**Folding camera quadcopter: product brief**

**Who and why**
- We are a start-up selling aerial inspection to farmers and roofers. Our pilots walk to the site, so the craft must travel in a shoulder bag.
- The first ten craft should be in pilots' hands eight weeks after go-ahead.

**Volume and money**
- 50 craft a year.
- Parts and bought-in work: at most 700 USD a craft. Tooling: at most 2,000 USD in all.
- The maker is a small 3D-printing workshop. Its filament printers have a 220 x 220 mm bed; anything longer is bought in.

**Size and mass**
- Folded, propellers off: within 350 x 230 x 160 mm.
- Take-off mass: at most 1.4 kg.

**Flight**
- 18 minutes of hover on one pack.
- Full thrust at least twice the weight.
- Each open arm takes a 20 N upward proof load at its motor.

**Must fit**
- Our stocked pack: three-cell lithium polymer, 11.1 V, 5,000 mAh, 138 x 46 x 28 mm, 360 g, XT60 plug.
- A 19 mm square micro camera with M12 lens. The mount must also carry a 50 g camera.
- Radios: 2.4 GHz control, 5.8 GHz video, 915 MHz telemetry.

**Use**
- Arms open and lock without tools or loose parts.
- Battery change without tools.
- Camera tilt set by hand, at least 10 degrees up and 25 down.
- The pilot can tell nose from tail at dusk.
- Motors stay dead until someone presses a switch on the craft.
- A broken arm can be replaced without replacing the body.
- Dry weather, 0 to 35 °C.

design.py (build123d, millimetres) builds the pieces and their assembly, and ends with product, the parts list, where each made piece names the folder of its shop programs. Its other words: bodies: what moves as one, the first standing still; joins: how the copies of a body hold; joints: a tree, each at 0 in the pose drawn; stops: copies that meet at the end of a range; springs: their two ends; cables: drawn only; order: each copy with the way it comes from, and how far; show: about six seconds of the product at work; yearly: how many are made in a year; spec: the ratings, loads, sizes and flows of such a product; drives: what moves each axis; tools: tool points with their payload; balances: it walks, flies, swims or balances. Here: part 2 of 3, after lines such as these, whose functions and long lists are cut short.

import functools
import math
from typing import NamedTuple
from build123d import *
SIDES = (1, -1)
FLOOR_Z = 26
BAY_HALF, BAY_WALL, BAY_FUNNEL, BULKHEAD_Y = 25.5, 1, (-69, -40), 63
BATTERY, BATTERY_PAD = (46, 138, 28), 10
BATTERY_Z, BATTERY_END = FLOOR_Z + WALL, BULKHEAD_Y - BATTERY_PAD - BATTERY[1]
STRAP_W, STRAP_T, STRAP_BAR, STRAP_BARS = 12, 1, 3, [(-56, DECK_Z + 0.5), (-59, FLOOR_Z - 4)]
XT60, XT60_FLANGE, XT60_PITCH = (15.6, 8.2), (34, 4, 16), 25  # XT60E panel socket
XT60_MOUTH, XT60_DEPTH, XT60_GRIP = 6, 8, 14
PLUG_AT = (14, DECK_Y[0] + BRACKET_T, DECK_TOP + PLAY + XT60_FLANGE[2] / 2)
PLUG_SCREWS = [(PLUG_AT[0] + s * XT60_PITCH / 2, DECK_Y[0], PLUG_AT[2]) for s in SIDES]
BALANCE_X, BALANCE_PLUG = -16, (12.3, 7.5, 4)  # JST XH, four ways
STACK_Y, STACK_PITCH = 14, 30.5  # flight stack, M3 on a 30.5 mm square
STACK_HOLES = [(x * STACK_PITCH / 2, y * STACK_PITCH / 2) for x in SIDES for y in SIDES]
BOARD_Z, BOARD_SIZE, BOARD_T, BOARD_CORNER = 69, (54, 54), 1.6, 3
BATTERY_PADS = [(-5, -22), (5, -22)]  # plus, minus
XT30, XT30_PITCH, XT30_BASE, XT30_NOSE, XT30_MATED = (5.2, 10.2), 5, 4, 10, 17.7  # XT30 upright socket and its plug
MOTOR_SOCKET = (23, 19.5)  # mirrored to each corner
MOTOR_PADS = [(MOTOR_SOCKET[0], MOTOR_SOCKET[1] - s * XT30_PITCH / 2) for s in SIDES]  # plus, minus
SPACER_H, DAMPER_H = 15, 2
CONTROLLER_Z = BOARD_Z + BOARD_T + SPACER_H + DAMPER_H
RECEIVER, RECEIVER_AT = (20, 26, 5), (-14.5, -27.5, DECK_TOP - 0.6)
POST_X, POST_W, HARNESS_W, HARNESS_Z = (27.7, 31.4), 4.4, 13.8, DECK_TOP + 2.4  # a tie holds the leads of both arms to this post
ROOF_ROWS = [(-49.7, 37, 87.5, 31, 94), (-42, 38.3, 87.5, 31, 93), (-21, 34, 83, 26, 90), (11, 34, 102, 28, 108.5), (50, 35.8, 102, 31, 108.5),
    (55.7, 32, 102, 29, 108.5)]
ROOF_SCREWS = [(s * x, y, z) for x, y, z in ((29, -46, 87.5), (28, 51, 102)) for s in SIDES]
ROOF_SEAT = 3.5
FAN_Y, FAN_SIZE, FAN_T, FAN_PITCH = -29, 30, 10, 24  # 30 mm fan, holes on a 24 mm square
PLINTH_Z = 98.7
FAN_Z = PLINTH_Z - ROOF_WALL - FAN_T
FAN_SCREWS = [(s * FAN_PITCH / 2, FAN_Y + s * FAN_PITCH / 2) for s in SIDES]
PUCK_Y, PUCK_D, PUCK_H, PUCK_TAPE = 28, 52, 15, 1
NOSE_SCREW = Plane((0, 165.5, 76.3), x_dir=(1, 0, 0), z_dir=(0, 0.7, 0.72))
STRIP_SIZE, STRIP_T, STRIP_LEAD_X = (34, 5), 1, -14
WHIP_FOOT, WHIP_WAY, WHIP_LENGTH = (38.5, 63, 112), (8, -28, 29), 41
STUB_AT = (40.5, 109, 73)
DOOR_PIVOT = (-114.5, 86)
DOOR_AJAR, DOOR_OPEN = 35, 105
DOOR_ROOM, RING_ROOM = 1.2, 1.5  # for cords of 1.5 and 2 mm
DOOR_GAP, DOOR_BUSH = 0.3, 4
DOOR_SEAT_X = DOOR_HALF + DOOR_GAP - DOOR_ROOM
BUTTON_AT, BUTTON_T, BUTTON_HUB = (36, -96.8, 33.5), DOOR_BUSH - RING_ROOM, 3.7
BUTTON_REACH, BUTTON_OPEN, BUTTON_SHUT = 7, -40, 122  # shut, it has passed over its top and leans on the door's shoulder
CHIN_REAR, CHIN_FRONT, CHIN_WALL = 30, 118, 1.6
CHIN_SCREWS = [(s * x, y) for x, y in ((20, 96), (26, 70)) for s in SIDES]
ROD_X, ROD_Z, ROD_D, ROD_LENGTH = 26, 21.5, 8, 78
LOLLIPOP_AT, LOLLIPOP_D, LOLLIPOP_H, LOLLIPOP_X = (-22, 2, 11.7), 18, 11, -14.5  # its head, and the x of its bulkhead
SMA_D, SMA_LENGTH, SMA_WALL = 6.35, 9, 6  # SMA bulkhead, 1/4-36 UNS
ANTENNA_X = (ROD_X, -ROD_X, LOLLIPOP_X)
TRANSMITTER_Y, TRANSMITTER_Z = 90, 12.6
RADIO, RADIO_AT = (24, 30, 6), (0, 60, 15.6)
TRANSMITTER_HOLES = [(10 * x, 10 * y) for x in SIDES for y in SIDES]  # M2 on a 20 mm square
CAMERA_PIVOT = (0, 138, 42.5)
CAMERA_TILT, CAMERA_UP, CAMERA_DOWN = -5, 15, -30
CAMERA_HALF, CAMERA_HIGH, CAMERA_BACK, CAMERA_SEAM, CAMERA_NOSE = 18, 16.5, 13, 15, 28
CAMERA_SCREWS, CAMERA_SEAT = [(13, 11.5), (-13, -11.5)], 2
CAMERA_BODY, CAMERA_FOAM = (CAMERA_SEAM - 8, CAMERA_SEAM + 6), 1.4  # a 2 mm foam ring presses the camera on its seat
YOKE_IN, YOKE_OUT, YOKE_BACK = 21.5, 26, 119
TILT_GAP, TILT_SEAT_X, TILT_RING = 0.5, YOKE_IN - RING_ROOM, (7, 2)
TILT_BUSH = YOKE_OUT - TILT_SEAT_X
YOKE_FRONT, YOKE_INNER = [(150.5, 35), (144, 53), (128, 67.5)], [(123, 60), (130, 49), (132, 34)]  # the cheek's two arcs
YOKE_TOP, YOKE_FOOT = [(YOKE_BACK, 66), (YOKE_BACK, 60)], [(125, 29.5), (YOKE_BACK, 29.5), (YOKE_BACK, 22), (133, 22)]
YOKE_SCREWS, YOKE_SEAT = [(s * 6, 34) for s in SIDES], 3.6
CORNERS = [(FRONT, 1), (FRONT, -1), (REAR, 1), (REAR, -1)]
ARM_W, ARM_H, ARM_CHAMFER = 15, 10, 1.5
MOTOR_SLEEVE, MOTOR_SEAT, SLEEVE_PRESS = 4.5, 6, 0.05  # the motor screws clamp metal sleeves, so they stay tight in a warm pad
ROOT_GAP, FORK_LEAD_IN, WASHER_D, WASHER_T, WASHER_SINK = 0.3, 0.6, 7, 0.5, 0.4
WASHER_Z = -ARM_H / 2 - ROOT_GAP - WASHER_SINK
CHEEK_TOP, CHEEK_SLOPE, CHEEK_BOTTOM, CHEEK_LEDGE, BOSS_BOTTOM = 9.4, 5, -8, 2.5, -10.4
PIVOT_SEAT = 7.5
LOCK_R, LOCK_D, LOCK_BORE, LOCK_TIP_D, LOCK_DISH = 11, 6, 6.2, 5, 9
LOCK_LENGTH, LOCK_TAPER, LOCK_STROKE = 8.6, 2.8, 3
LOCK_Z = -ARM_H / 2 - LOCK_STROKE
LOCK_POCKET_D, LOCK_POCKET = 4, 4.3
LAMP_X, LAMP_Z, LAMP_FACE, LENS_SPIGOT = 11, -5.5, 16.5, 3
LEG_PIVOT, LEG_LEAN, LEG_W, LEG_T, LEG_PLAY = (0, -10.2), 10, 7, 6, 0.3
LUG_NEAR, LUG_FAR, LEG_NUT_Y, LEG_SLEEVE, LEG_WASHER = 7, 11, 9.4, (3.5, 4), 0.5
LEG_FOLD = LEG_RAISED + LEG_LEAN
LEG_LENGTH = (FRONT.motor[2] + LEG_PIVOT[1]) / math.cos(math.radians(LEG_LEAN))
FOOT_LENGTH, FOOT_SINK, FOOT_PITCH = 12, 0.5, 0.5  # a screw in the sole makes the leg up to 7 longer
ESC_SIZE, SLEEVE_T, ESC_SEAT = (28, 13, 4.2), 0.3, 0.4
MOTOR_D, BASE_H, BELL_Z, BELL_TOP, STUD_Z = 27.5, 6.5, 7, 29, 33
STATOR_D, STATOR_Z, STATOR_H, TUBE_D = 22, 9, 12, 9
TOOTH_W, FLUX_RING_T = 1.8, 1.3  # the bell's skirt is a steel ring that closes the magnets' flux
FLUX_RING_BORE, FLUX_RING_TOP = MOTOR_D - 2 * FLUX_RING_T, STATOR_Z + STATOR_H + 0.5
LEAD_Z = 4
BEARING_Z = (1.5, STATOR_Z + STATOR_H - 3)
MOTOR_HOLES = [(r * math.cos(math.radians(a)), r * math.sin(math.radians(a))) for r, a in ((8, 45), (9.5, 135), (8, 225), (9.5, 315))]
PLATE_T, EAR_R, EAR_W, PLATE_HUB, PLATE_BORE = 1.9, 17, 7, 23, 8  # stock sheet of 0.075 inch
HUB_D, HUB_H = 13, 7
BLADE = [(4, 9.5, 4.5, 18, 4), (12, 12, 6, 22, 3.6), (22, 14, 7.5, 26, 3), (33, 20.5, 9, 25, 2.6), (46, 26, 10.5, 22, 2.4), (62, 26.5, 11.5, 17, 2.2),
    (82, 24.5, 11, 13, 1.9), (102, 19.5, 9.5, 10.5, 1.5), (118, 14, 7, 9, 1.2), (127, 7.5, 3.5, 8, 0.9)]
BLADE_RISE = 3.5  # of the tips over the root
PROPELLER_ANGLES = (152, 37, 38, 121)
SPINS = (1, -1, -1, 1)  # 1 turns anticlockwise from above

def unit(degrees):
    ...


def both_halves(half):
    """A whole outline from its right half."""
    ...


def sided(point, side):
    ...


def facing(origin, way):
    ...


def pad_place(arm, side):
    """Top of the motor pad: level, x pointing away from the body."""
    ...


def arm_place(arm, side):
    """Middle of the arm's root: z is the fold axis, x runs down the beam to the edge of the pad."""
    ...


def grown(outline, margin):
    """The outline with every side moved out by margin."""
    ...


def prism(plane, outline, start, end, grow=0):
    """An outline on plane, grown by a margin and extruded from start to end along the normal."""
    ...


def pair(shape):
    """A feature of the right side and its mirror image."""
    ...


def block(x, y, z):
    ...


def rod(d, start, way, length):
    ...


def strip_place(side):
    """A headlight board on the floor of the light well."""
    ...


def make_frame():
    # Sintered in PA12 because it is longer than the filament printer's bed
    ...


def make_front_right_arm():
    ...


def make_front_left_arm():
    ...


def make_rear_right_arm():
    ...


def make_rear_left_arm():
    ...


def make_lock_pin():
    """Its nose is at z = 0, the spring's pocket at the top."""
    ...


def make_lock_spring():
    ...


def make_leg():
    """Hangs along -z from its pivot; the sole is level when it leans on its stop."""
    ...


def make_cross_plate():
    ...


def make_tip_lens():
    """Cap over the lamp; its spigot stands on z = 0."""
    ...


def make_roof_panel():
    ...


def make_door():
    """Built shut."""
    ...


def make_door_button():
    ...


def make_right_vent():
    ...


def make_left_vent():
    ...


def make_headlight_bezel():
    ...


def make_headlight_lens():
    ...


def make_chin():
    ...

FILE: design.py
def make_camera_yoke():
    front = CAMERA_PIVOT[1] - CAMERA_BACK
    with BuildPart() as part:
        with BuildSketch(Plane.YZ.offset(YOKE_IN)):
            with BuildLine():
                ThreePointArc(*YOKE_FRONT)
                Polyline(YOKE_FRONT[-1], *YOKE_TOP, YOKE_INNER[0])
                ThreePointArc(*YOKE_INNER)
                Polyline(YOKE_INNER[-1], *YOKE_FOOT, YOKE_FRONT[0])
            make_face()
            with Locations(CAMERA_PIVOT[1:]):
                Circle(2.4, mode=Mode.SUBTRACT)
        extrude(amount=YOKE_OUT - YOKE_IN)
        mirror(about=Plane.YZ)
        with BuildSketch(Plane.XZ.offset(-YOKE_BACK)):
            Polygon(*both_halves([(YOKE_IN, 22), (YOKE_IN, 29.5), (11, 31), (11, 40), (8, 46), (8, 60)]), align=None)
            with Locations((0, 63)):
                Rectangle(2 * YOKE_IN, 6)
        extrude(amount=YOKE_BACK - front)
        with Locations(*[facing((x, front, z), (0, 1, 0)) for x, z in YOKE_SCREWS]):
            CounterBoreHole(1.65, 3.1, front - YOKE_BACK - YOKE_SEAT, 8)
    return part.part


def make_camera_shell():
    """Round the tilt axis, looking along +y; two flats on its back are the tilt stops."""
    corners = []
    for angle, high in ((180 - CAMERA_UP, CAMERA_HIGH), (180 - CAMERA_DOWN, -CAMERA_HIGH)):
        touch = unit(angle) * CAMERA_BACK
        corners.append((touch, Vector((CAMERA_BACK - high * unit(angle).Y) / unit(angle).X, high)))
    (upper, top), (lower, bottom) = corners
    with BuildPart() as part:
        with BuildSketch(Plane.YZ):
            with BuildLine():
                Polyline(upper, top, (CAMERA_SEAM, CAMERA_HIGH), (CAMERA_SEAM, -CAMERA_HIGH), bottom, lower)
                ThreePointArc(lower, (0.6 - CAMERA_BACK, 0), upper)
            make_face()
        extrude(amount=CAMERA_HALF, both=True)
        chamfer(part.edges().filter_by(Axis.Y).filter_by(lambda e: abs(e.center().Z) > CAMERA_HIGH - 0.1), 1.5)
        Cylinder(7, 2 * (YOKE_IN - TILT_GAP), rotation=(0, 90, 0))
        with Locations(*[facing((side * (YOKE_IN - TILT_GAP), 0, 0), (side, 0, 0)) for side in SIDES]):
            CounterBoreHole(2, TILT_RING[0] / 2 + TILT_RING[1] + 0.2, YOKE_IN - TILT_GAP - TILT_SEAT_X, 7)
        add(block((-8, 8), (-5, CAMERA_SEAM), (-8, CAMERA_HIGH - 2)), mode=Mode.SUBTRACT)  # room for the plug
        add(block((-9.8, 9.8), (CAMERA_BODY[0], CAMERA_SEAM), (-9.8, 9.8)), mode=Mode.SUBTRACT)  # 19 mm micro camera
        with BuildSketch(Plane.XY.offset(CAMERA_HIGH)):
            with Locations((0, 0), (0, 7)):
                SlotOverall(15, 3.5)
        extrude(amount=-3, mode=Mode.SUBTRACT)
        for x, z in CAMERA_SCREWS:
            add([rod(2.4, (x, CAMERA_SEAM, z), (0, -1, 0), 5), rod(4.8, (x, CAMERA_SEAM - CAMERA_SEAT, z), (0, -1, 0), 30)], mode=Mode.SUBTRACT)
    return part.part


def make_camera_nose():
    with BuildPart() as part:
        for y, wide, high, corner in ((CAMERA_SEAM, CAMERA_HALF, CAMERA_HIGH, 2.5), (CAMERA_SEAM + 3, CAMERA_HALF, CAMERA_HIGH, 2.5), (CAMERA_NOSE, 9.5, 9.5, 8)):
            with BuildSketch(Plane.XZ.offset(-y)):
                RectangleRounded(2 * wide, 2 * high, corner)
        loft(ruled=True)
        add(block((-9.8, 9.8), (CAMERA_SEAM, CAMERA_BODY[1] + CAMERA_FOAM), (-9.8, 9.8)), mode=Mode.SUBTRACT)
        add(rod(14.6, (0, CAMERA_SEAM, 0), (0, 1, 0), 20), mode=Mode.SUBTRACT)
        add([rod(1.8, (x, CAMERA_SEAM, z), (0, 1, 0), 5.2) for x, z in CAMERA_SCREWS], mode=Mode.SUBTRACT)
    return part.part


def make_power_board():
    with BuildPart() as part:
        with BuildSketch():
            RectangleRounded(*BOARD_SIZE, BOARD_CORNER)
            with Locations(*STACK_HOLES):
                Circle(1.6, mode=Mode.SUBTRACT)
            with Locations(*BATTERY_PADS):
                Circle(3.75 / 2, mode=Mode.SUBTRACT)
            with Locations(*[(s * x, t * y) for x, y in MOTOR_PADS for s in SIDES for t in SIDES]):
                Circle(1.8 / 2, mode=Mode.SUBTRACT)
        extrude(amount=BOARD_T)
    return part.part


def make_headlight_board():
    with BuildPart() as part:
        with BuildSketch():
            Rectangle(*STRIP_SIZE)
        extrude(amount=STRIP_T)
    return part.part


# Bought units


def turned(*outline):
    """A body of revolution about z from (radius, z) corners."""
    with BuildPart() as part:
        with BuildSketch(Plane.XZ):
            Polygon(*outline, align=None)
        revolve(axis=Axis.Z)
    return part.part


def ring(bore, outside, start, end):
    return turned((bore / 2, start), (outside / 2, start), (outside / 2, end), (bore / 2, end))


def make_o_ring(bore, cord):
    with BuildPart() as part:
        Torus((bore + cord) / 2, cord / 2)
    return part.part


def make_motor_base():
    with BuildPart() as part:
        add(turned((3.5, 0), (MOTOR_D / 2 - 1, 0), (MOTOR_D / 2, 1), (MOTOR_D / 2, BASE_H), (MOTOR_D / 2 - 1.2, BASE_H), (MOTOR_D / 2 - 1.2, 3.6),
            (TUBE_D / 2, 3.6), (TUBE_D / 2, BEARING_Z[1] + 3),
                   (3.5, BEARING_Z[1] + 3), (3.5, BEARING_Z[1]), (2.9, BEARING_Z[1]), (2.9, BEARING_Z[0] + 3), (3.5, BEARING_Z[0] + 3)))
        for angle in (0, 90, 270):  # windows
            with BuildSketch(Plane(unit(angle) * 8.5 + (0, 0, 3.7), x_dir=unit(angle + 90), z_dir=unit(angle))):
                RectangleRounded(11, 3.4, 1.2)
            extrude(amount=7, mode=Mode.SUBTRACT)
        with BuildSketch(Plane((-MOTOR_D / 2 + 1, 0, LEAD_Z), x_dir=(0, 1, 0), z_dir=(-1, 0, 0))):  # boot of the three leads
            SlotOverall(8.5, 4.5)
        extrude(amount=4)
        with Locations(*MOTOR_HOLES):
            Hole(1.5, 4)
    return part.part


def make_motor_stator():
    with BuildPart() as part:
        with BuildSketch(Plane.XY.offset(STATOR_Z)):
            Circle(STATOR_D / 2)
            Circle(STATOR_D / 2 - 0.9, mode=Mode.SUBTRACT)
            with PolarLocations(STATOR_D / 2, 12, 15):
                Rectangle(3, 1.3, mode=Mode.SUBTRACT)
            with PolarLocations(8, 12):
                Rectangle(5, TOOTH_W)
            Circle(6)
            Circle(TUBE_D / 2, mode=Mode.SUBTRACT)
        extrude(amount=STATOR_H)
    return part.part


def make_motor_winding():
    with BuildPart() as coil:
        for radius, wide in ((6.3, 2.9), (9.8, 4.5)):
            with BuildSketch(Plane((radius, 0, STATOR_Z + STATOR_H / 2), x_dir=(0, 1, 0), z_dir=(1, 0, 0))):
                RectangleRounded(wide, STATOR_H + wide, 1.3)
        loft()
        add(block((6, 10), (-TOOTH_W / 2 - 0.05, TOOTH_W / 2 + 0.05), (STATOR_Z, STATOR_Z + STATOR_H)), mode=Mode.SUBTRACT)
    with BuildPart() as part:
        with PolarLocations(0, 12):
            add(coil.part)
        add(ring(15, 18, STATOR_Z - 2.6, STATOR_Z - 1.2))
    return part.part


def make_motor_flux_ring():
    return ring(FLUX_RING_BORE, MOTOR_D, BELL_Z, FLUX_RING_TOP)


def make_motor_bell():
    wall = FLUX_RING_BORE / 2
    with BuildPart() as part:
        add(turned((wall, FLUX_RING_TOP), (MOTOR_D / 2, FLUX_RING_TOP), (MOTOR_D / 2, BELL_TOP - 1), (MOTOR_D / 2 - 1, BELL_TOP), (11, BELL_TOP), (9.5, BELL_TOP - 1.2),
            (5, BELL_TOP - 1.2), (4.5, STUD_Z), (2.5, STUD_Z),
                   (2.5, STUD_Z + HUB_H + 8), (0, STUD_Z + HUB_H + 8), (0, BELL_TOP), (1.5, BELL_TOP), (1.5, STATOR_Z + STATOR_H), (2.1, STATOR_Z + STATOR_H), (4,
                       25), (wall, 25)))
        for angle in range(0, 360, 90):  # the windows between its four spokes
            with BuildSketch(Plane.XY.offset(24.6)):
                Polygon(*[p.rotate(Axis.Z, angle) for p in (Vector(5.2, -2.6), Vector(16, -12), Vector(16, 12), Vector(5.2, 2.6))], align=None)
            extrude(amount=6, mode=Mode.SUBTRACT)
    return part.part


def make_motor_magnets():  # fourteen, in their bed of glue
    wall = FLUX_RING_BORE / 2
    with BuildPart() as part:
        with BuildSketch(Plane.XY.offset(STATOR_Z - 0.5)):
            Circle(wall)
            Circle(STATOR_D / 2 + 0.3, mode=Mode.SUBTRACT)
            with PolarLocations(wall - 1.3, 14):
                Rectangle(2, 1, mode=Mode.SUBTRACT)
        extrude(amount=STATOR_H + 1)
    return part.part


def make_motor_shaft():
    return turned((0, 0.2), (1.5, 0.2), (1.5, 0.9), (1.15, 0.9), (1.15, 1.5), (1.5, 1.5), (1.5, BELL_TOP), (0, BELL_TOP))


def make_motor_clip():
    with BuildPart() as part:
        add(ring(2.3, 5.4, 0.9, 1.5))
        add(block((0, 3), (-0.95, 0.95), (0, 2)), mode=Mode.SUBTRACT)
    return part.part


def make_propeller(spin):
    """10 x 4.5 inch, blades along x; spin 1 turns anticlockwise from above."""
    sections = []
    for radius, chord, lead, pitch, thick in BLADE:
        back, up = Vector(0, -spin * unit(pitch).X, -unit(pitch).Y), Vector(0, -spin * unit(pitch).Y, unit(pitch).X)
        nose = Vector(radius, 0, HUB_H / 2 - 0.2 + BLADE_RISE * (radius / BLADE[-1][0]) ** 2) - back * lead
        top = [nose + back * (chord * u) + up * (thick * h) for u, h in ((0, 0), (0.08, 0.42), (0.35, 0.72), (0.7, 0.48), (1, 0))]
        under = [nose + back * (chord * u) + up * (thick * h) for u, h in ((1, 0), (0.7, -0.14), (0.35, -0.28), (0.08, -0.24), (0, 0))]
        sections.append(Wire([Edge.make_spline(top), Edge.make_spline(under)]))
    with BuildPart() as part:
        Cylinder(HUB_D / 2, HUB_H, align=(Align.CENTER, Align.CENTER, Align.MIN))
        with PolarLocations(0, 2):
            add(Solid.make_loft(sections))
        Hole(2.55, 2 * HUB_H)
    return part.part


def make_propeller_nut():
    with BuildPart() as part:
        with BuildSketch(Plane.XZ):
            with BuildLine():
                Polyline((0, 15.5), (0, 9.5), (2.5, 9.5), (2.5, 0), (5.5, 0), (5.5, 3.5))
                ThreePointArc((5.5, 3.5), (4.4, 9.5), (2.1, 14.4))
                ThreePointArc((2.1, 14.4), (1.2, 15.2), (0, 15.5))
            make_face()
        revolve(axis=Axis.Z)
        with BuildSketch():
            RegularPolygon(6, 6, major_radius=False)
            Circle(2.5, mode=Mode.SUBTRACT)
        extrude(amount=3.5)
    return part.part


def make_speed_controller():
    long, wide, high = ESC_SIZE
    with BuildPart() as part:
        add(block((-long / 2, long / 2), (-wide / 2, wide / 2), (SLEEVE_T + 1.2, SLEEVE_T + 2.4)))
        add(block((-10, 10), (-5.5, 5.5), (SLEEVE_T, SLEEVE_T + 1.2)))
        with Locations((-6.5, 0, SLEEVE_T + 3)), GridLocations(3, 3.8, 3, 3):
            Box(2, 2.8, 1.2)
    return part.part


def make_controller_plate():
    with BuildPart() as part:
        add(block((-1.5, 10.5), (-6, 6), (SLEEVE_T + 2.4, SLEEVE_T + ESC_SIZE[2])))
    return part.part


def make_controller_sleeve():
    long, wide, high = ESC_SIZE
    with BuildPart() as part:
        with BuildSketch(Plane((-long / 2 - 1, 0, high / 2 + SLEEVE_T), x_dir=(0, 1, 0), z_dir=(1, 0, 0))):
            RectangleRounded(wide + 2 * SLEEVE_T, high + 2 * SLEEVE_T, 0.7)
            RectangleRounded(wide, high, 0.4, mode=Mode.SUBTRACT)
        extrude(amount=long - 2)
    return part.part


def make_cable_tie():
    """Drawn tight round arm and controller, its head on the -y side."""
    seat = ARM_H / 2 - ESC_SEAT
    loop = both_halves([(ARM_W / 2 - ARM_CHAMFER, -ARM_H / 2), (ARM_W / 2, ARM_CHAMFER - ARM_H / 2), (ARM_W / 2, ARM_H / 2 - ARM_CHAMFER),
        (ESC_SIZE[1] / 2 + SLEEVE_T, seat + ESC_SIZE[2] + 2 * SLEEVE_T)])
    with BuildPart() as part:
        add(prism(Plane.YZ, loop, -1.25, 1.25, 0.8))
        add(block((-2.2, 2.2), (-ARM_W / 2 - 4, -ARM_W / 2), (-0.5, 3.5)))
        add(prism(Plane.YZ, loop, -3, 3), mode=Mode.SUBTRACT)
    return part.part


def make_harness_tie():
    """Drawn tight round a post and the leads on both sides of it, its head toward -x."""
    half = (POST_X[1] - POST_X[0]) / 2
    with BuildPart() as part:
        with BuildSketch():
            RectangleRounded(2 * half + 1.6, HARNESS_W + 1.6, 1.6)
            RectangleRounded(2 * half, HARNESS_W, 0.8, mode=Mode.SUBTRACT)
        extrude(amount=1.25, both=True)
        add(block((-half - 4, -half), (-2.2, 2.2), (-2, 2)))
    return part.part


def make_tip_lamp():
    with BuildPart() as part:
        add(turned((0, 0), (2.9, 0), (2.9, 1), (2.5, 1), (2.5, 6.1), (0, 6.1)))
        with Locations((0, 0, 6.1)):
            Sphere(2.5)
        add([block((y - 0.25, y + 0.25), (-0.25, 0.25), (-4, 0)) for y in (-1.25, 1.25)])
    return part.part


def make_fan():
    with BuildPart() as part:
        with BuildSketch():
            RectangleRounded(FAN_SIZE, FAN_SIZE, 2.5)
            Circle(14.2, mode=Mode.SUBTRACT)
            with GridLocations(FAN_PITCH, FAN_PITCH, 2, 2):
                Circle(1.2, mode=Mode.SUBTRACT)
        extrude(amount=FAN_T)
        with BuildSketch(Plane.XY.offset(FAN_T - 1.5)):
            Circle(8)
            with PolarLocations(11, 3, -90):
                Rectangle(7.4, 2)
        extrude(amount=1.5)
        add(rod(6, (0, 0, 2.5), (0, 0, 1), FAN_T - 3))
    return part.part


def make_fan_rotor():
    with BuildPart() as part:
        add(turned((0, 0.8), (8, 0.8), (8, FAN_T - 1.9), (3.05, FAN_T - 1.9), (3.05, 2.45), (0, 2.45)))
        blade = Pos(10.4, 0, 4.4) * Rot(40, 0, 0) * block((-3, 3), (-3.8, 3.8), (-0.35, 0.35))
        with PolarLocations(0, 7):
            add(blade)
    return part.part

def make_puck():
    with BuildPart() as part:
        with BuildSketch(Plane.XZ):
            with BuildLine():
                top = PUCK_TAPE + PUCK_H
                Polyline((15, top), (14, top), (14, top - 0.3), (0, top - 0.3), (0, 0), (18, 0), (18, PUCK_TAPE), (21, PUCK_TAPE))
                ThreePointArc((21, PUCK_TAPE), (24.6, 2.8), (PUCK_D / 2, 6))
                ThreePointArc((PUCK_D / 2, 6), (22, 12.2), (15, top))
            make_face()
        revolve(axis=Axis.Z)
        add(ring(PUCK_D - 1, PUCK_D + 1, 5.7, 6.2), mode=Mode.SUBTRACT)  # seam of the two shells
        add(rod(4.5, (0, -20, 7), (0, -1, 0), 6.5))  # cable gland
        add(rod(5, (20, 0, 9), (1, 0, 0.8), 4.8))  # safety switch
        add([rod(3, unit(angle) * 21.3 + (0, 0, 11.9), unit(angle) + (0, 0, 1), 3) for angle in (180, 270)], mode=Mode.SUBTRACT)  # lamp windows
    return part.part


def make_whip():
    return turned((0, -8), (2, -8), (2, 3), (1.4, 5), (1.4, WHIP_LENGTH), (0, WHIP_LENGTH))


def make_stub_antenna():
    return turned((0, 0), (1.5, 0), (1.5, 8), (1, 9), (0, 9))


def make_rod_antenna():
    """With its SMA bulkhead, which points to -z."""
    return turned((0, -SMA_LENGTH), (SMA_D / 2, -SMA_LENGTH), (SMA_D / 2, 0), (ROD_D / 2, 0), (ROD_D / 2, 5), (3.2, 5), (3.2, 6), (ROD_D / 2, 6), (ROD_D / 2, ROD_LENGTH - 2),
        (2.5, ROD_LENGTH), (0, ROD_LENGTH))


def make_video_antenna():
    """With its SMA bulkhead at the origin, pointing to +y."""
    head = Vector(LOLLIPOP_AT) - (LOLLIPOP_X, CHIN_REAR, ROD_Z)
    elbow = Vector(0, head.Y, 0)
    with BuildPart() as part:
        with Locations(head):
            Cylinder(LOLLIPOP_D / 2, LOLLIPOP_H)
        fillet(part.edges().filter_by(GeomType.CIRCLE), 5)
        add([rod(5, head, elbow - head, (elbow - head).length + 2.5), rod(3.5, elbow, (0, 1, 0), -head.Y)])
        add([rod(ROD_D, (0, 0, 0), (0, -1, 0), 6), rod(SMA_D, (0, 0, 0), (0, 1, 0), SMA_LENGTH)])
    return part.part


def make_camera():
    """Looking along z."""
    with BuildPart() as part:
        add(block((-9.5, 9.5), (-9.5, 9.5), CAMERA_BODY))
        add(turned((0, CAMERA_SEAM), (6, CAMERA_SEAM), (6, 34), (7, 34), (7, 41), (5.5, 41), (5, 40), (0, 40.6)))
    return part.part


def make_battery():
    with BuildPart() as part:
        Box(*BATTERY, align=(Align.CENTER, Align.MIN, Align.MIN))
        fillet(part.edges().filter_by(Axis.Y), 2)
    return part.part


def make_balance_plug():
    with BuildPart() as part:
        Box(*BALANCE_PLUG, align=(Align.CENTER, Align.MIN, Align.MIN))
        with Locations((0, BALANCE_PLUG[1], BALANCE_PLUG[2])), GridLocations(7.5, 0, 2, 1):  # keys
            Box(1, 5, 0.8, align=(Align.CENTER, Align.MAX, Align.MIN))
    return part.part


def make_battery_pad():
    with BuildPart() as part:
        Box(BATTERY[0], BATTERY_PAD, BATTERY[2], align=(Align.CENTER, Align.MAX, Align.MIN))
    return part.part


def make_battery_strap():
    """From the bar in the deck over the pack's rear end to the bar between the skids."""
    eye = STRAP_BAR / 2 + STRAP_T
    upper, lower = map(Vector, STRAP_BARS)
    inner = [upper - (0, eye), Vector(BATTERY_END, BATTERY_Z + BATTERY[2]), Vector(BATTERY_END, BATTERY_Z), lower + (0, eye)]
    outer = [inner[0] + (0, STRAP_T), *grown(inner, STRAP_T)[1:3], inner[-1] - (0, STRAP_T)]
    with BuildPart() as part:
        with BuildSketch(Plane.YZ):
            Polygon(*inner, *reversed(outer), align=None)
            with Locations(*STRAP_BARS):
                Circle(eye)
                Circle(STRAP_BAR / 2, mode=Mode.SUBTRACT)
        extrude(amount=STRAP_W / 2, both=True)
    return part.part


def make_battery_socket():
    """Its flange bears on y = 0 and holds two M3 nuts; the mouth looks toward -y."""
    with BuildPart() as part:
        Box(*XT60_FLANGE, align=(Align.CENTER, Align.MIN, Align.CENTER))
        fillet(part.edges().filter_by(Axis.Y), 4)
        with BuildSketch(Plane.XZ.offset(XT60_MOUTH)):
            Rectangle(*XT60)
        extrude(amount=-16)
        with BuildSketch(Plane.XZ.offset(XT60_MOUTH)):
            Rectangle(XT60[0] - 1.8, XT60[1] - 1.8)
        extrude(amount=-XT60_DEPTH, mode=Mode.SUBTRACT)
        add(pair(rod(3, (XT60_PITCH / 2, 0, 0), (0, 1, 0), XT60_FLANGE[1])), mode=Mode.SUBTRACT)
        add(pair(rod(4, (3.6, 16 - XT60_MOUTH, 0), (0, 1, 0), 3)))
    return part.part


def make_battery_plug():
    with BuildPart() as part:
        with BuildSketch(Plane.XZ.offset(XT60_MOUTH)):
            Rectangle(*XT60)
        extrude(amount=XT60_GRIP)
        with BuildSketch(Plane.XZ.offset(XT60_MOUTH)):
            Rectangle(XT60[0] - 1.8, XT60[1] - 1.8)
        extrude(amount=-XT60_DEPTH)
    return part.part


def xt30_section(wall=0):
    """Keyed by two bevels at the minus end, which lies toward +y."""
    with BuildSketch() as section:
        Rectangle(XT30[0] - 2 * wall, XT30[1] - 2 * wall)
        chamfer(section.vertices().group_by(Axis.Y)[-1], 1.2)
    return section.sketch


def make_motor_socket():
    with BuildPart() as part:
        extrude(xt30_section(), amount=XT30_BASE)
        extrude(xt30_section(0.6), amount=XT30_NOSE)
        with GridLocations(0, XT30_PITCH, 1, 2):
            Cylinder(0.8, BOARD_T + 1, align=(Align.CENTER, Align.CENTER, Align.MAX))
    return part.part


def make_motor_plug():
    """Its mouth is at z = 0."""
    with BuildPart() as part:
        extrude(xt30_section(), amount=XT30_MATED - XT30_BASE)
        extrude(xt30_section(0.6), amount=XT30_NOSE - XT30_BASE, mode=Mode.SUBTRACT)
    return part.part


def make_flight_controller():
    with BuildPart() as part:
        with BuildSketch():
            RectangleRounded(37, 37, 3)
            with Locations(*STACK_HOLES):
                Circle(1.6, mode=Mode.SUBTRACT)
        extrude(amount=1.6)
        add([block((-5, 5), (-5, 5), (1.6, 3)), block((6.5, 9.5), (-1.5, 1.5), (1.6, 2.6))])  # processor, gyroscope
        for angle in range(0, 360, 90):  # a keyed socket on each edge
            add(block((13.5, 18.5), (-8, 8), (1.6, 5)).rotate(Axis.Z, angle))
    return part.part


def make_module(wide, long, high):  # a small radio board with its shield and socket
    with BuildPart() as part:
        add(block((-wide / 2, wide / 2), (-long / 2, long / 2), (0, 1.6)))
        add(block((1.5 - wide / 2, wide / 2 - 1.5), (6 - long / 2, long / 2 - 1.5), (1.6, high)))
        add(block((-5, 5), (-long / 2, 4.5 - long / 2), (1.6, 4.6)))
    return part.part


def make_video_transmitter():
    with BuildPart() as part:
        with BuildSketch():
            RectangleRounded(28, 28, 2)
            with Locations(*TRANSMITTER_HOLES):
                Circle(1.2, mode=Mode.SUBTRACT)
        extrude(amount=1.6)
        add([block((-7, 7), (-13, 13), (1.6, 4)), block((9, 13.5), (-5, 5), (1.6, 4.6)), block((-12.5, -9.5), (-1.5, 1.5), (1.6, 3.6))])  # heat sink, sockets
        with Locations((0, 0, 4)), GridLocations(3.25, 0, 5, 1):
            Box(1, 26, 6, align=(Align.CENTER, Align.CENTER, Align.MIN))
    return part.part


def make_spacer():
    with BuildPart() as part:
        with BuildSketch():
            RegularPolygon(2.75, 6, major_radius=False)
        extrude(amount=SPACER_H)
        add(rod(3, (0, 0, 0), (0, 0, -1), 6))
        add(rod(3, (0, 0, SPACER_H), (0, 0, -1), 7), mode=Mode.SUBTRACT)
    return part.part


def make_screw(d, length, head, high, drive, point=0.35):
    """Round-headed; drive is the width of its hexagon socket, or 0 for a cross recess."""
    with BuildPart() as part:
        rim = 0.25 if drive else 0.45 * high
        with BuildSketch(Plane.XZ):
            with BuildLine():
                Polyline((0.25 * head, high), (0, high), (0, -length), (d / 2 - min(point, 0.4 * d), -length), (d / 2, point - length), (d / 2, 0), (head / 2, 0),
                    (head / 2, rim))
                RadiusArc((head / 2, rim), (0.25 * head, high), -0.55 * head)
            make_face()
        revolve(axis=Axis.Z)
        with BuildSketch(Plane.XY.offset(high)):
            if drive:
                RegularPolygon(drive / 2, 6, major_radius=False)
            else:
                Rectangle(0.5 * head, 0.13 * head)
                Rectangle(0.13 * head, 0.5 * head)
        extrude(amount=-0.6 * high, mode=Mode.SUBTRACT)
    return part.part


def make_foot_screw():
    with BuildPart() as part:
        add(turned((0, 0), (1.5, 0), (1.5, 0.4 - FOOT_LENGTH), (1.1, -FOOT_LENGTH), (0, -FOOT_LENGTH)))
        with BuildSketch():
            RegularPolygon(0.75, 6, major_radius=False)
        extrude(amount=-2, mode=Mode.SUBTRACT)
    return part.part


def make_nut(d, flats, high, collar=0):
    with BuildPart() as part:
        with BuildSketch():
            RegularPolygon(flats / 2, 6, major_radius=False)
        extrude(amount=high)
        if collar:
            add(Solid.make_cone(0.47 * flats, 0.4 * flats, collar, Plane((0, 0, high))))
        Hole(d / 2, 10)
    return part.part


# Places, in the order front right, front left, rear right, rear left
NAMES = ("front right", "front left", "rear right", "rear left")
ROOTS = [arm_place(arm, side) for arm, side in CORNERS]
LOCKS = [root * Pos(LOCK_R, 0, LOCK_Z) for root in ROOTS]
PADS = [pad_place(arm, side) for arm, side in CORNERS]
MOTORS = [pad * Pos(0, 0, PLATE_T) for pad in PADS]
ROTORS = [Location(motor.position, (0, 0, angle)) for motor, angle in zip(MOTORS, PROPELLER_ANGLES)]
SEATS = [root * Pos(arm.tie, 0, ARM_H / 2 - ESC_SEAT) for root, (arm, _) in zip(ROOTS, CORNERS)]
LEGS = [pad * Pos(LEG_PIVOT[0], 0, LEG_PIVOT[1]) for pad in PADS[:2]]
LEG_PINS = [leg * Rot(90 * side, 0, 0) for leg, side in zip(LEGS, SIDES)]
FEET = [leg * Rot(0, -LEG_LEAN, 0) * facing((0, 0, FOOT_SINK - LEG_LENGTH), (0, 0, -1)) for leg in LEGS]
DOOR = Pos(0, *DOOR_PIVOT) * Rot(-DOOR_AJAR, 0, 0) * Pos(0, -DOOR_PIVOT[0], -DOOR_PIVOT[1])
DOOR_PINS = [facing((side * DOOR_SEAT_X, *DOOR_PIVOT), (side, 0, 0)) for side in SIDES]
BUTTONS = [Location(Plane(sided(BUTTON_AT, side), x_dir=(side * unit(BUTTON_OPEN).X, 0, unit(BUTTON_OPEN).Y), z_dir=(0, -1, 0))) for side in SIDES]
CAMERA = Location(CAMERA_PIVOT, (CAMERA_TILT, 0, 0))
CAMERA_PINS = [facing((side * TILT_SEAT_X, *CAMERA_PIVOT[1:]), (side, 0, 0)) for side in SIDES]
WHIPS = [facing(sided(WHIP_FOOT, side), sided(WHIP_WAY, side)) for side in SIDES]
STACK = [Pos(x, STACK_Y + y, 0) for x, y in STACK_HOLES]
OUTLETS = [Location((side * MOTOR_SOCKET[0], STACK_Y - arm.way * MOTOR_SOCKET[1], BOARD_Z + BOARD_T), (0, 0, 90 + 90 * arm.way)) for arm, side in CORNERS]
BALANCE = Pos(BALANCE_X, BATTERY_END + 6, BATTERY_Z + BATTERY[2])
FAN = Pos(0, FAN_Y, FAN_Z)


def up(z):
    return Pos(0, 0, z)


def fitted(part, *places):
    return [place * part for place in places]


if __name__ == "__main__":
    button_m3 = functools.cache(lambda length: make_screw(3, length, 5.7, 1.65, 2))
    pan_m2 = functools.cache(lambda length: make_screw(2, length, 4, 1.6, 0, 0.25))
    tapping = make_screw(2.2, 6.5, 4.2, 1.8, 0, 1.7)
    insert_m2, insert_m3 = ring(2, 3, -4, 0), ring(3, 4, -4, 0)
    washer_m2, washer_m3 = ring(2.2, 5, 0, 0.3), ring(3.2, WASHER_D, 0, WASHER_T)
    leg_seat = LEG_W / 2 + LEG_SLEEVE[1]
    tip_lens, tip_lamp, propeller_nut = make_tip_lens(), make_tip_lamp(), make_propeller_nut()
    lamps = [pad * Location(Plane((LAMP_X, 0, LAMP_Z), x_dir=(0, 1, 0), z_dir=(1, 0, 0))) for pad in PADS]
    lenses = [lamp * up(LAMP_FACE - LENS_SPIGOT - LAMP_X) for lamp in lamps]
    hubs = [rotor * up(STUD_Z) for rotor in ROTORS]
    races = [motor * up(z) for motor in MOTORS for z in BEARING_Z]
    assembly = Compound(children=[
        Location() * make_frame(),  # Frame-1
        Location() * make_roof_panel(),  # Roof panel-1
        Location() * make_chin(),  # Chin-1
        Location() * make_right_vent(),  # Right vent-1
        Location() * make_left_vent(),  # Left vent-1
        Location() * make_headlight_bezel(),  # Headlight bezel-1
        Location() * make_headlight_lens(),  # Headlight lens-1
        *fitted(make_headlight_board(), *map(strip_place, SIDES)),  # Headlight board
        Location(NOSE_SCREW) * make_screw(2.2, 9.5, 4.2, 1.8, 0, 1.7),  # Nose screw-1
        DOOR * make_door(),  # Door-1
        *fitted(insert_m2, *DOOR_PINS),  # Door insert
        *fitted(ring(2.1, 3, 0, DOOR_BUSH), *DOOR_PINS),  # Door bush
        *fitted(make_o_ring(3, 1.5), *[pin * up(DOOR_ROOM / 2) for pin in DOOR_PINS]),  # Door friction ring
        *fitted(pan_m2(8), *[pin * up(DOOR_BUSH) for pin in DOOR_PINS]),  # Door screw
        *fitted(make_door_button(), *[button * up(RING_ROOM) for button in BUTTONS]),  # Door button
        *fitted(insert_m2, *BUTTONS),  # Button insert
        *fitted(ring(2.1, 3, 0, DOOR_BUSH), *BUTTONS),  # Button bush
        *fitted(make_o_ring(3, 2), *[button * up(RING_ROOM / 2) for button in BUTTONS]),  # Button friction ring
        *fitted(washer_m2, *[button * up(DOOR_BUSH) for button in BUTTONS]),  # Button washer
        *fitted(pan_m2(8), *[button * up(DOOR_BUSH + 0.3) for button in BUTTONS]),  # Button screw
        *fitted(insert_m2, *map(Pos, ROOF_SCREWS)),  # Roof insert
        *fitted(pan_m2(8), *[Pos(at) * up(ROOF_SEAT) for at in ROOF_SCREWS]),  # Roof screw
        *fitted(insert_m3, *[facing((x, y, FLOOR_Z), (0, 0, -1)) for x, y in CHIN_SCREWS]),  # Chin insert
        *fitted(button_m3(8), *[facing((x, y, FLOOR_Z - 3), (0, 0, -1)) for x, y in CHIN_SCREWS]),  # Chin screw
        ROOTS[0] * make_front_right_arm(),  # Front right arm-1
        ROOTS[1] * make_front_left_arm(),  # Front left arm-1
        ROOTS[2] * make_rear_right_arm(),  # Rear right arm-1
        ROOTS[3] * make_rear_left_arm(),  # Rear left arm-1
        *fitted(button_m3(20), *[root * up(PIVOT_SEAT) for root in ROOTS]),  # Pivot screw
        *fitted(make_nut(3, 5.5, 2.4, 1.6), *[root * up(CHEEK_BOTTOM) * Rot(180, 0, 0) for root in ROOTS]),  # Pivot nut
        *fitted(washer_m3, *[root * up(WASHER_Z) for root in ROOTS]),  # Pivot washer
        *fitted(make_lock_pin(), *LOCKS),  # Lock pin
        *fitted(make_lock_spring(), *[lock * up(LOCK_LENGTH - LOCK_POCKET) for lock in LOCKS]),  # Lock spring
        *fitted(make_leg(), *[leg * Rot(0, -LEG_LEAN, 0) for leg in LEGS]),  # Leg
        *fitted(make_foot_screw(), *FEET),  # Foot screw
        *fitted(ring(2.2, LEG_SLEEVE[0], LEG_W / 2, leg_seat), *LEG_PINS),  # Leg sleeve
        *fitted(ring(2.2, 5, 0, LEG_WASHER), *[pin * up(leg_seat) for pin in LEG_PINS]),  # Leg washer
        *fitted(pan_m2(20), *[pin * up(leg_seat + LEG_WASHER) for pin in LEG_PINS]),  # Leg screw
        *fitted(make_nut(2, 4, 1.6, 0.6), *[pin * Rot(180, 0, 30) * up(LEG_NUT_Y) for pin in LEG_PINS]),  # Leg nut
        *fitted(ring(3.2, MOTOR_SLEEVE, -MOTOR_SEAT, 0), *[pad * Pos(x, y, 0) for pad in PADS for x, y in MOTOR_HOLES]),  # Motor sleeve
        *fitted(make_cross_plate(), *PADS),  # Cross plate
        *fitted(button_m3(12), *[pad * facing((x, y, -MOTOR_SEAT), (0, 0, -1)) for pad in PADS for x, y in MOTOR_HOLES]),  # Motor screw
        *fitted(make_motor_base(), *MOTORS),  # Motor base
        *fitted(make_motor_stator(), *MOTORS),  # Motor stator
        *fitted(make_motor_winding(), *MOTORS),  # Motor winding
        *fitted(ring(5, 7, 0, 3), *races),  # Motor outer race
        *fitted(ring(3, 4.9, 0, 3), *races),  # Motor inner race
        *fitted(make_motor_shaft(), *ROTORS),  # Motor shaft
        *fitted(make_motor_clip(), *ROTORS),  # Motor clip
        *fitted(make_motor_magnets(), *ROTORS),  # Motor magnets
        *fitted(make_motor_flux_ring(), *ROTORS),  # Motor flux ring
        *fitted(make_motor_bell(), ROTORS[0], ROTORS[3]),  # Right-hand motor bell
        *fitted(make_motor_bell(), ROTORS[1], ROTORS[2]),  # Left-hand motor bell
        *fitted(make_propeller(1), hubs[0], hubs[3]),  # Anticlockwise propeller
        *fitted(make_propeller(-1), hubs[1], hubs[2]),  # Clockwise propeller
        *fitted(propeller_nut, hubs[0] * up(HUB_H), hubs[3] * up(HUB_H)),  # Silver nut
        *fitted(propeller_nut, hubs[1] * up(HUB_H), hubs[2] * up(HUB_H)),  # Black nut
        *fitted(make_speed_controller(), *SEATS),  # Speed controller
        *fitted(make_controller_plate(), *SEATS),  # Controller plate
        *fitted(make_controller_sleeve(), *SEATS),  # Controller sleeve
        *fitted(make_cable_tie(), *[root * Pos(arm.tie - 2, 0, 0) * Rot(0, 0, 90 - 90 * arm.way * side) for root, (arm, side) in zip(ROOTS, CORNERS)]),  # Cable tie
        *fitted(tip_lamp, *lamps[:2]),  # Red lamp
        *fitted(tip_lamp, *lamps[2:]),  # Green lamp
        *fitted(tip_lens, *lenses[:2]),  # Front tip lens
        *fitted(tip_lens, *lenses[2:]),  # Rear tip lens
        Location() * make_camera_yoke(),  # Camera yoke-1
        *fitted(insert_m3, *[facing((x, YOKE_BACK, z), (0, 1, 0)) for x, z in YOKE_SCREWS]),  # Yoke insert
        *fitted(button_m3(8), *[facing((x, YOKE_BACK + YOKE_SEAT, z), (0, 1, 0)) for x, z in YOKE_SCREWS]),  # Yoke screw
        CAMERA * make_camera_shell(),  # Camera shell-1
        CAMERA * make_camera_nose(),  # Camera nose-1
        CAMERA * Rot(-90, 0, 0) * make_camera(),  # Camera-1
        CAMERA * Rot(-90, 0, 0) * ring(14.6, 19, CAMERA_BODY[1], CAMERA_BODY[1] + 2),  # Camera foam ring-1
        *fitted(tapping, *[CAMERA * facing((x, CAMERA_SEAM - CAMERA_SEAT, z), (0, -1, 0)) for x, z in CAMERA_SCREWS]),  # Shell screw
        *fitted(insert_m3, *CAMERA_PINS),  # Tilt insert
        *fitted(ring(3.1, 4.5, 0, TILT_BUSH), *CAMERA_PINS),  # Tilt bush
        *fitted(make_o_ring(*TILT_RING), *[pin * up(RING_ROOM / 2) for pin in CAMERA_PINS]),  # Tilt friction ring
        *fitted(washer_m3, *[pin * up(TILT_BUSH) for pin in CAMERA_PINS]),  # Tilt washer
        *fitted(make_screw(3, 10, 5.6, 2.4, 0), *[pin * up(TILT_BUSH + WASHER_T) for pin in CAMERA_PINS]),  # Tilt screw
        FAN * make_fan(),  # Fan-1
        FAN * make_fan_rotor(),  # Fan rotor-1
        *fitted(pan_m2(16), *[Pos(x, y, PLINTH_Z) for x, y in FAN_SCREWS]),  # Fan screw
        *fitted(make_nut(2, 4, 1.6, 0.6), *[facing((x, y, FAN_Z), (0, 0, -1)) for x, y in FAN_SCREWS]),  # Fan nut
        Pos(0, PUCK_Y, ROOF_ROWS[-1][4]) * make_puck(),  # Satellite puck-1
        *fitted(make_whip(), *WHIPS),  # Whip antenna
        facing(STUB_AT, (1, 0, 0)) * make_stub_antenna(),  # Stub antenna-1
        *fitted(make_rod_antenna(), *[facing((side * ROD_X, CHIN_REAR, ROD_Z), (0, -1, 0)) for side in SIDES]),  # Rod antenna
        *fitted(make_nut(SMA_D, 8, 2), *[Location((x, CHIN_REAR + SMA_WALL, ROD_Z), (-90, 0, 0)) for x in ANTENNA_X]),  # Antenna nut
        Pos(LOLLIPOP_X, CHIN_REAR, ROD_Z) * make_video_antenna(),  # Video antenna-1
        Pos(0, TRANSMITTER_Y, TRANSMITTER_Z) * make_video_transmitter(),  # Video transmitter-1
        *fitted(tapping, *[Pos(x, TRANSMITTER_Y + y, TRANSMITTER_Z + 1.6) for x, y in TRANSMITTER_HOLES]),  # Transmitter screw
        Location(RADIO_AT, (0, 0, 180)) * make_module(*RADIO),  # Telemetry radio-1
        Location(RECEIVER_AT, (0, 0, 180)) * make_module(*RECEIVER),  # Receiver-1
        Pos(0, STACK_Y, BOARD_Z) * make_power_board(),  # Power board-1
        *fitted(make_motor_socket(), *OUTLETS),  # Motor socket
        *fitted(make_motor_plug(), *[outlet * up(XT30_BASE) for outlet in OUTLETS]),  # Motor plug
        *fitted(make_harness_tie(), *[Location((side * sum(POST_X) / 2, STACK_Y, HARNESS_Z), (0, 0, 90 - 90 * side)) for side in SIDES]),  # Harness tie
        *fitted(insert_m3, *[at * up(BOARD_Z) for at in STACK]),  # Stack insert
        *fitted(make_spacer(), *[at * up(BOARD_Z + BOARD_T) for at in STACK]),  # Spacer
        *fitted(ring(3, 6, -DAMPER_H, 0), *[at * up(z) for z in (CONTROLLER_Z, CONTROLLER_Z + 1.6 + DAMPER_H) for at in STACK]),  # Damper
        Pos(0, STACK_Y, CONTROLLER_Z) * make_flight_controller(),  # Flight controller-1
        *fitted(button_m3(12), *[at * up(CONTROLLER_Z + 1.6 + DAMPER_H) for at in STACK]),  # Stack screw
        Pos(0, BULKHEAD_Y, BATTERY_Z) * make_battery_pad(),  # Battery pad-1
        Pos(0, BATTERY_END, BATTERY_Z) * make_battery(),  # Battery-1
        BALANCE * make_balance_plug(),  # Balance plug-1
        Location() * make_battery_strap(),  # Battery strap-1
        *fitted(button_m3(8), *[facing(at, (0, -1, 0)) for at in PLUG_SCREWS]),  # Socket screw
        Pos(PLUG_AT) * make_battery_socket(),  # Battery socket-1
        Pos(PLUG_AT) * make_battery_plug(),  # Battery plug-1
    ])


DARK, MID, LIGHT, BLACK = "#565b62 plastic", "#83868b plastic", "#989b9f plastic", "black plastic"
MOTOR = "brushless outrunner motor X2212 980 rpm/V 11.1 V 15 A"
ESC = "speed controller 45 A, 2 to 6 cells, in clear sleeve"
PATCH = " with locking patch"
FAN_UNIT = "axial fan with brushless motor, 30 x 30 x 10, 5 V 0.6 W"
CONNECTOR, OUTLET = "XT60E flanged panel socket with its XT60 plug, 60 A", "XT30 upright board socket with its XT30 plug, 15 A"
PACK = "LiPo battery pack 3S 11.1 V 5000 mAh 30C with JST XH balance lead"


def made(folder, finish, material="PETG"):
    return {"folder": folder, "material": material, "finish": finish}


def bought(name, finish, material, grams, **more):
    return {"bought": name, "finish": finish, "material": material, "grams": grams, **more}


def thread(male, d, pitch, start, end):
    return {"male": male, "d": d, "pitch": pitch, "from": list(start), "to": list(end)}


# The clockwise rotors have left-hand threads, so that the propeller's drag tightens every nut.
STUD_THREAD = thread(True, 5, 0.8, (0, 0, STUD_Z + HUB_H + 8), (0, 0, STUD_Z + 4))
NUT_THREAD = thread(False, 5, 0.8, (0, 0, 0), (0, 0, 9.5))
SMA_PITCH = 25.4 / 36
PIECES = {
    "Frame": made("frame", DARK, "PA12"),
    "Roof panel": made("roof_panel", LIGHT),
    "Chin": made("chin", DARK),
    "Right vent": made("right_vent", LIGHT),
    "Left vent": made("left_vent", LIGHT),
    "Headlight bezel": made("headlight_bezel", BLACK, "resin"),
    "Headlight lens": made("headlight_lens", "white plastic", "resin"),
    "Headlight board": made("headlight_board", "white plastic", "FR4"),
    "Door": made("door", LIGHT),
    "Door button": made("door_button", DARK),
    "Front right arm": made("front_right_arm", DARK),
    "Front left arm": made("front_left_arm", DARK),
    "Rear right arm": made("rear_right_arm", DARK),
    "Rear left arm": made("rear_left_arm", DARK),
    "Lock pin": made("lock_pin", "brass", "brass C360"),
    "Lock spring": made("lock_spring", "stainless steel", "stainless steel 304"),
    "Leg": made("leg", MID),
    "Cross plate": made("cross_plate", "aluminium", "aluminium 5052-H32"),
    "Front tip lens": made("tip_lens", "#ffb4a0 plastic"),
    "Rear tip lens": made("tip_lens", "#96f0b4 plastic"),
    "Camera yoke": made("camera_yoke", MID),
    "Camera shell": made("camera_shell", MID),
    "Camera nose": made("camera_nose", MID),
    "Power board": made("power_board", "green plastic", "FR4"),
    "Motor base": bought(MOTOR, "black paint", "aluminium", 7, threads=[thread(False, 3, 0.5, (x, y, 0), (x, y, 3.6)) for x, y in MOTOR_HOLES]),
    "Motor stator": bought(MOTOR, "steel", "electrical steel NO20", 15.5),
    "Motor winding": bought(MOTOR, "copper", "copper", 11),
    "Motor outer race": bought(MOTOR, "steel", "steel", 0.3),
    "Motor inner race": bought(MOTOR, "steel", "steel", 0.2),
    "Motor shaft": bought(MOTOR, "steel", "steel", 1.6),
    "Motor clip": bought(MOTOR, "blackened steel", "steel", 0.1),
    "Motor magnets": bought(MOTOR, "blackened steel", "neodymium", 7),
    "Motor flux ring": bought(MOTOR, "black paint", "steel", 10),
    "Right-hand motor bell": bought(MOTOR, "black paint", "aluminium", 4, threads=[STUD_THREAD]),
    "Left-hand motor bell": bought(MOTOR, "black paint", "aluminium", 4, threads=[STUD_THREAD | {"left": True}]),
    "Anticlockwise propeller": bought("propeller 10 x 4.5 CCW", "#2e3033 plastic", "PA6-GF30", 11),
    "Clockwise propeller": bought("propeller 10 x 4.5 CW", "#2e3033 plastic", "PA6-GF30", 11),
    "Silver nut": bought("bullet propeller nut M5, right-hand thread", "aluminium", "aluminium", 2.5, threads=[NUT_THREAD]),
    "Black nut": bought("bullet propeller nut M5, left-hand thread", "black paint", "aluminium", 2.5, threads=[NUT_THREAD | {"left": True}]),
    "Speed controller": bought(ESC, "#c9c0a4 plastic", "FR4", 4.5),
    "Controller plate": bought(ESC, "#3a3a3c plastic", "aluminium", 1.2),
    "Controller sleeve": bought(ESC, "clear", "PVC", 0.4),
    **{name: bought("cable tie 2.5 x 100", BLACK, "PA6", 0.2, flexible=True) for name in ("Cable tie", "Harness tie")},
    "Red lamp": bought("self-flashing LED 5 mm, red, 1.5 Hz, 3 to 5 V 20 mA", "red plastic", "epoxy", 0.3),
    "Green lamp": bought("self-flashing LED 5 mm, green, 1.5 Hz, 3 to 5 V 20 mA", "green plastic", "epoxy", 0.3),
    "Motor sleeve": bought("plain aluminium spacer M3, 4.5 x 6", "aluminium", "aluminium", 0.13),
    "Motor socket": bought(OUTLET, "yellow plastic", "PA6", 0.9),
    "Motor plug": bought(OUTLET, "yellow plastic", "PA6", 0.9),
    "Camera foam ring": bought("foam ring 14.6 x 19 x 2", "black rubber", "foam", 0.1),
    "Camera": bought("micro FPV camera 19 mm with M12 lens, 5 V 0.6 W", BLACK, "ABS", 9),
    "Fan": bought(FAN_UNIT, BLACK, "PBT-GF30", 5),
    "Fan rotor": bought(FAN_UNIT, BLACK, "PBT-GF30", 3),
    "Satellite puck": bought("GNSS and compass puck M8N 5 V, with safety switch and adhesive pad", BLACK, "ABS", 30),
    "Whip antenna": bought("2.4 GHz whip antenna", BLACK, "PVC", 1.5),
    "Stub antenna": bought("2.4 GHz stub antenna", BLACK, "PVC", 0.4),
    "Rod antenna": bought("915 MHz rod antenna with SMA bulkhead", BLACK, "ABS", 7, threads=[thread(True, SMA_D, SMA_PITCH, (0, 0, 0), (0, 0, -SMA_LENGTH))]),
    "Antenna nut": bought("SMA bulkhead nut 1/4-36", "brass", "brass", 0.4, threads=[thread(False, SMA_D, SMA_PITCH, (0, 0, 0), (0, 0, 2))]),
    "Video antenna": bought("5.8 GHz circularly polarised antenna, right angle, with SMA bulkhead", "#33332e plastic", "ABS", 7,
        threads=[thread(True, SMA_D, SMA_PITCH, (0, 0, 0), (0, SMA_LENGTH, 0))]),
    "Video transmitter": bought("5.8 GHz video transmitter module 200 mW with heat sink, 7 to 26 V 1.5 W", "aluminium", "FR4", 12),
    "Telemetry radio": bought("915 MHz telemetry radio module 5 V 0.5 W", "aluminium", "FR4", 7),
    "Receiver": bought("2.4 GHz diversity radio receiver module 5 V 0.3 W", "aluminium", "FR4", 4),
    "Flight controller": bought("flight controller with gyroscope, accelerometer, barometer and its own 5 V regulator, 30.5 mm, 7 to 26 V 1 W", "#1d2430 plastic", "FR4", 9),
    "Spacer": bought("nylon hex spacer M3 x 15, male-female", BLACK, "PA6", 0.4,
        threads=[thread(True, 3, 0.5, (0, 0, 0), (0, 0, -6)), thread(False, 3, 0.5, (0, 0, SPACER_H), (0, 0, SPACER_H - 7))]),
    "Damper": bought("silicone damping ring M3", "#3060c0 rubber", "silicone", 0.1),
    "Battery": bought(PACK, "#26282c plastic", "LiPo", 360),
    "Balance plug": bought(PACK, "white plastic", "PA6", 0.5),
    "Battery pad": bought("self-adhesive foam block 46 x 28 x 10", "black rubber", "foam", 1),
    "Battery strap": bought("hook-and-loop battery strap 12 x 200", "black fabric", "fabric", 2, flexible=True),
    "Battery socket": bought(CONNECTOR, "yellow plastic", "PA6", 6,
        threads=[thread(False, 3, 0.5, (s * XT60_PITCH / 2, 0, 0), (s * XT60_PITCH / 2, XT60_FLANGE[1], 0)) for s in SIDES]),
    "Battery plug": bought(CONNECTOR, "yellow plastic", "PA6", 3.5),
    "Pivot screw": {"bought": "ISO7380 M3x20", "finish": "blackened steel"},
    "Pivot nut": {"bought": "ISO10511 M3"},
    "Pivot washer": {"bought": "DIN137 M3"},
    "Motor screw": {"bought": "ISO7380 M3x12" + PATCH, "finish": "blackened steel"},
    "Stack screw": {"bought": "ISO7380 M3x12"},
    "Tilt screw": {"bought": "ISO7045 M3x10" + PATCH},
    "Tilt washer": {"bought": "ISO7089 M3"},
    "Tilt bush": bought("plain brass spacer M3, 4.5 x 6", "brass", "brass", 0.4),
    "Tilt friction ring": {"bought": "ORING 7x2"},
    "Nose screw": {"bought": "TAPPING 2.2x9.5"},
    **{name: bought("plain brass spacer M2, 3 x 4", "brass", "brass", 0.1) for name in ("Door bush", "Button bush")},
    "Door friction ring": {"bought": "ORING 3x1.5"},
    "Button friction ring": {"bought": "ORING 3x2"},
    "Button washer": {"bought": "ISO7089 M2"},
    "Foot screw": bought("hexagon socket set screw M3 x 12, forming its own thread in the print", "blackened steel", "steel", 0.5,
        threads=[thread(True, 3, -FOOT_PITCH, (0, 0, 0), (0, 0, -FOOT_LENGTH))]),
    "Leg sleeve": bought("plain brass spacer M2, 3.5 x 4", "brass", "brass", 0.2),
    "Leg washer": {"bought": "DIN137 M2"},
    "Leg screw": {"bought": "ISO7045 M2x20"},
    "Leg nut": {"bought": "ISO10511 M2"},
    "Fan screw": {"bought": "ISO7045 M2x16"},
    "Fan nut": {"bought": "ISO10511 M2"},
    **{name: {"bought": "ISO7380 M3x8" + PATCH} for name in ("Chin screw", "Yoke screw", "Socket screw")},
    **{name: {"bought": "ISO7045 M2x8" + PATCH} for name in ("Door screw", "Button screw", "Roof screw")},
    **{name: {"bought": "TAPPING 2.2x6.5"} for name in ("Transmitter screw", "Shell screw")},
    **{name: {"bought": "INSERT M2x4"} for name in ("Door insert", "Button insert", "Roof insert")},
    **{name: {"bought": "INSERT M3x4"} for name in ("Chin insert", "Yoke insert", "Tilt insert", "Stack insert")},
}

ARM_BODIES = [f"{name} arm" for name in NAMES]
ARM_COPIES = [f"{name.capitalize()} arm-1" for name in NAMES]
PROPELLERS = ["Anticlockwise propeller-1", "Clockwise propeller-1", "Clockwise propeller-2", "Anticlockwise propeller-2"]
NUTS = ["Silver nut-1", "Black nut-1", "Black nut-2", "Silver nut-2"]
BELLS = ["Right-hand motor bell-1", "Left-hand motor bell-1", "Left-hand motor bell-2", "Right-hand motor bell-2"]
LAMPS = ["Red lamp-1", "Red lamp-2", "Green lamp-1", "Green lamp-2"]
LENSES = ["Front tip lens-1", "Front tip lens-2", "Rear tip lens-1", "Rear tip lens-2"]
HANDS = ("right", "left")
ABOVE, BELOW, AHEAD, BEHIND = (0, 0, 1), (0, 0, -1), (0, 1, 0), (0, -1, 0)


def copies(name, count, group=0):
    return [f"{name}-{group * count + k + 1}" for k in range(count)]


def nth(k, *names):
    return [f"{name}-{k + 1}" for name in names]


def both(*names):
    return nth(0, *names) + nth(1, *names)


def point(place, *at):
    return tuple((place * Pos(*at)).position)


def way(place, *along):
    return tuple((place * Pos(*along)).position - place.position)


def put(what, source, travel=30):
    return {"put": [what] if isinstance(what, str) else what, "from": source, "travel": travel}


def from_the_sides(*names):
    return [put(f"{name}-{k + 1}", (side, 0, 0), 20) for name in names for k, side in enumerate(SIDES)]


def motor_fixed(k):
    return nth(k, "Motor base", "Motor stator", "Motor winding") + copies("Motor outer race", 2, k)


def motor_moving(k):
    return [BELLS[k], *nth(k, "Motor flux ring", "Motor magnets", "Motor shaft", "Motor clip"), *copies("Motor inner race", 2, k)]


def controller(k):
    return nth(k, "Speed controller", "Controller plate", "Controller sleeve")

def parked(k, across):
    """The rotor's angle at which its blades stand that far off the line of its arm."""
    x, y, _ = way(PADS[k], 1, 0, 0)
    return round(SPINS[k] * (math.degrees(math.atan2(y, x)) + CORNERS[k][1] * across - PROPELLER_ANGLES[k]) % 180)


# For folding, the front blades lie along their arms and the rear ones stand clear of the front arms' way.
PARKED = {f"{name} rotor": parked(k, 0 if k < 2 else 50) for k, name in enumerate(NAMES)}
BODIES = {
    "frame": ["Frame-1"],
    "door": ["Door-1", *both("Door insert", "Door bush", "Door friction ring", "Door screw")],
    "camera": ["Camera shell-1", "Camera nose-1", "Camera-1", "Camera foam ring-1",
               *both("Shell screw", "Tilt insert", "Tilt bush", "Tilt friction ring", "Tilt washer", "Tilt screw")],
    "fan rotor": ["Fan rotor-1"],
}
JOINTS = [
    {"name": "door", "type": "hinge", "on": "frame", "moves": "door", "at": (0, *DOOR_PIVOT), "axis": (-1, 0, 0), "range": [-DOOR_AJAR, DOOR_OPEN - DOOR_AJAR],
        "holds_by": ["Door friction ring-1", "Frame-1"]},
    {"name": "camera tilt", "type": "hinge", "on": "frame", "moves": "camera", "at": CAMERA_PIVOT, "axis": (1, 0, 0),
        "range": [CAMERA_DOWN - CAMERA_TILT, CAMERA_UP - CAMERA_TILT], "holds_by": ["Tilt friction ring-1", "Camera yoke-1"]},
    {"name": "fan", "type": "hinge", "on": "frame", "moves": "fan rotor", "at": point(FAN, 0, 0, FAN_T / 2), "axis": BELOW},  # turning this way it blows out of the roof
]
STOPS = [{"joint": joint["name"], "at": end, "between": between}
         for joint, between in zip(JOINTS, (["Door-1", "Frame-1"], ["Camera shell-1", "Camera yoke-1"])) for end in joint["range"]]
DRIVES = [{"joint": "fan", "by": ["Fan-1", "Fan rotor-1"], "rated": 0.0002, "peak": 0.0003, "speed": 48000}]
ARM_STEPS, SPRINGS = [], []
JOINS = [
    # The inserts are knurled and melted in, not pressed cold
    *[[insert, "Frame-1", "press"] for name in ("Roof insert", "Chin insert", "Stack insert") for insert in copies(name, 4)],
    *[[insert, "Frame-1", "press"] for insert in both("Yoke insert", "Button insert")],
    *[[insert, "Door-1", "press"] for insert in copies("Door insert", 2)],
    *[[insert, "Camera shell-1", "press"] for insert in copies("Tilt insert", 2)],
    *[[name, "Frame-1", "glue"] for name in ("Right vent-1", "Left vent-1", *both("Whip antenna"), "Stub antenna-1")],
    *[[socket, "Power board-1", "solder"] for socket in copies("Motor socket", 4)],
    *[[tie, "Frame-1", "tie"] for tie in both("Harness tie")],
    ["Headlight bezel-1", "Headlight lens-1", "glue"],
    # These stick on double-sided tape and peel off for a change
    *[[name, "Frame-1", "glue"] for name in ("Headlight lens-1", *both("Headlight board"), "Receiver-1", "Battery pad-1")],
    ["Telemetry radio-1", "Chin-1", "glue"],
    ["Satellite puck-1", "Roof panel-1", "glue"],
    # The strap draws the pack against the foam block, and closes on itself round each bar by hook and loop
    ["Battery strap-1", "Frame-1", "tie"],
    ["Battery strap-1", "Battery-1", "tie"],
]
for k, (hand, side) in enumerate(zip(HANDS, SIDES)):
    BODIES[f"{hand} button"] = nth(k, "Door button")
    BODIES[f"{hand} leg"] = nth(k, "Leg")
    BODIES[f"{hand} foot"] = nth(k, "Foot screw")
    JOINTS += [
        {"name": f"{hand} button", "type": "hinge", "on": "frame", "moves": f"{hand} button", "at": point(BUTTONS[k], 0, 0, RING_ROOM + BUTTON_T / 2),
            "axis": (0, -side, 0), "holds_by": nth(k, "Button friction ring", "Door button")},
        {"name": f"{hand} leg", "type": "hinge", "on": ARM_BODIES[k], "moves": f"{hand} leg", "at": point(LEGS[k], 0, 0, 0), "axis": way(LEGS[k], 0, 1, 0),
            "range": [0, LEG_FOLD], "holds_by": nth(k, "Leg sleeve", "Leg"), "lifted": True},
        {"name": f"{hand} leg height", "type": "screw", "on": f"{hand} leg", "moves": f"{hand} foot", "at": point(FEET[k], 0, 0, -2), "axis": way(FEET[k], 0, 0, 1),
            "pitch": FOOT_PITCH, "range": [0, 360 * (FOOT_LENGTH + FOOT_SINK) / FOOT_PITCH], "comes_out": True, "lifted": True},
    ]
    STOPS += [{"joint": f"{hand} leg", "at": end, "between": [f"Leg-{k + 1}", ARM_COPIES[k]]} for end in (0, LEG_FOLD)]
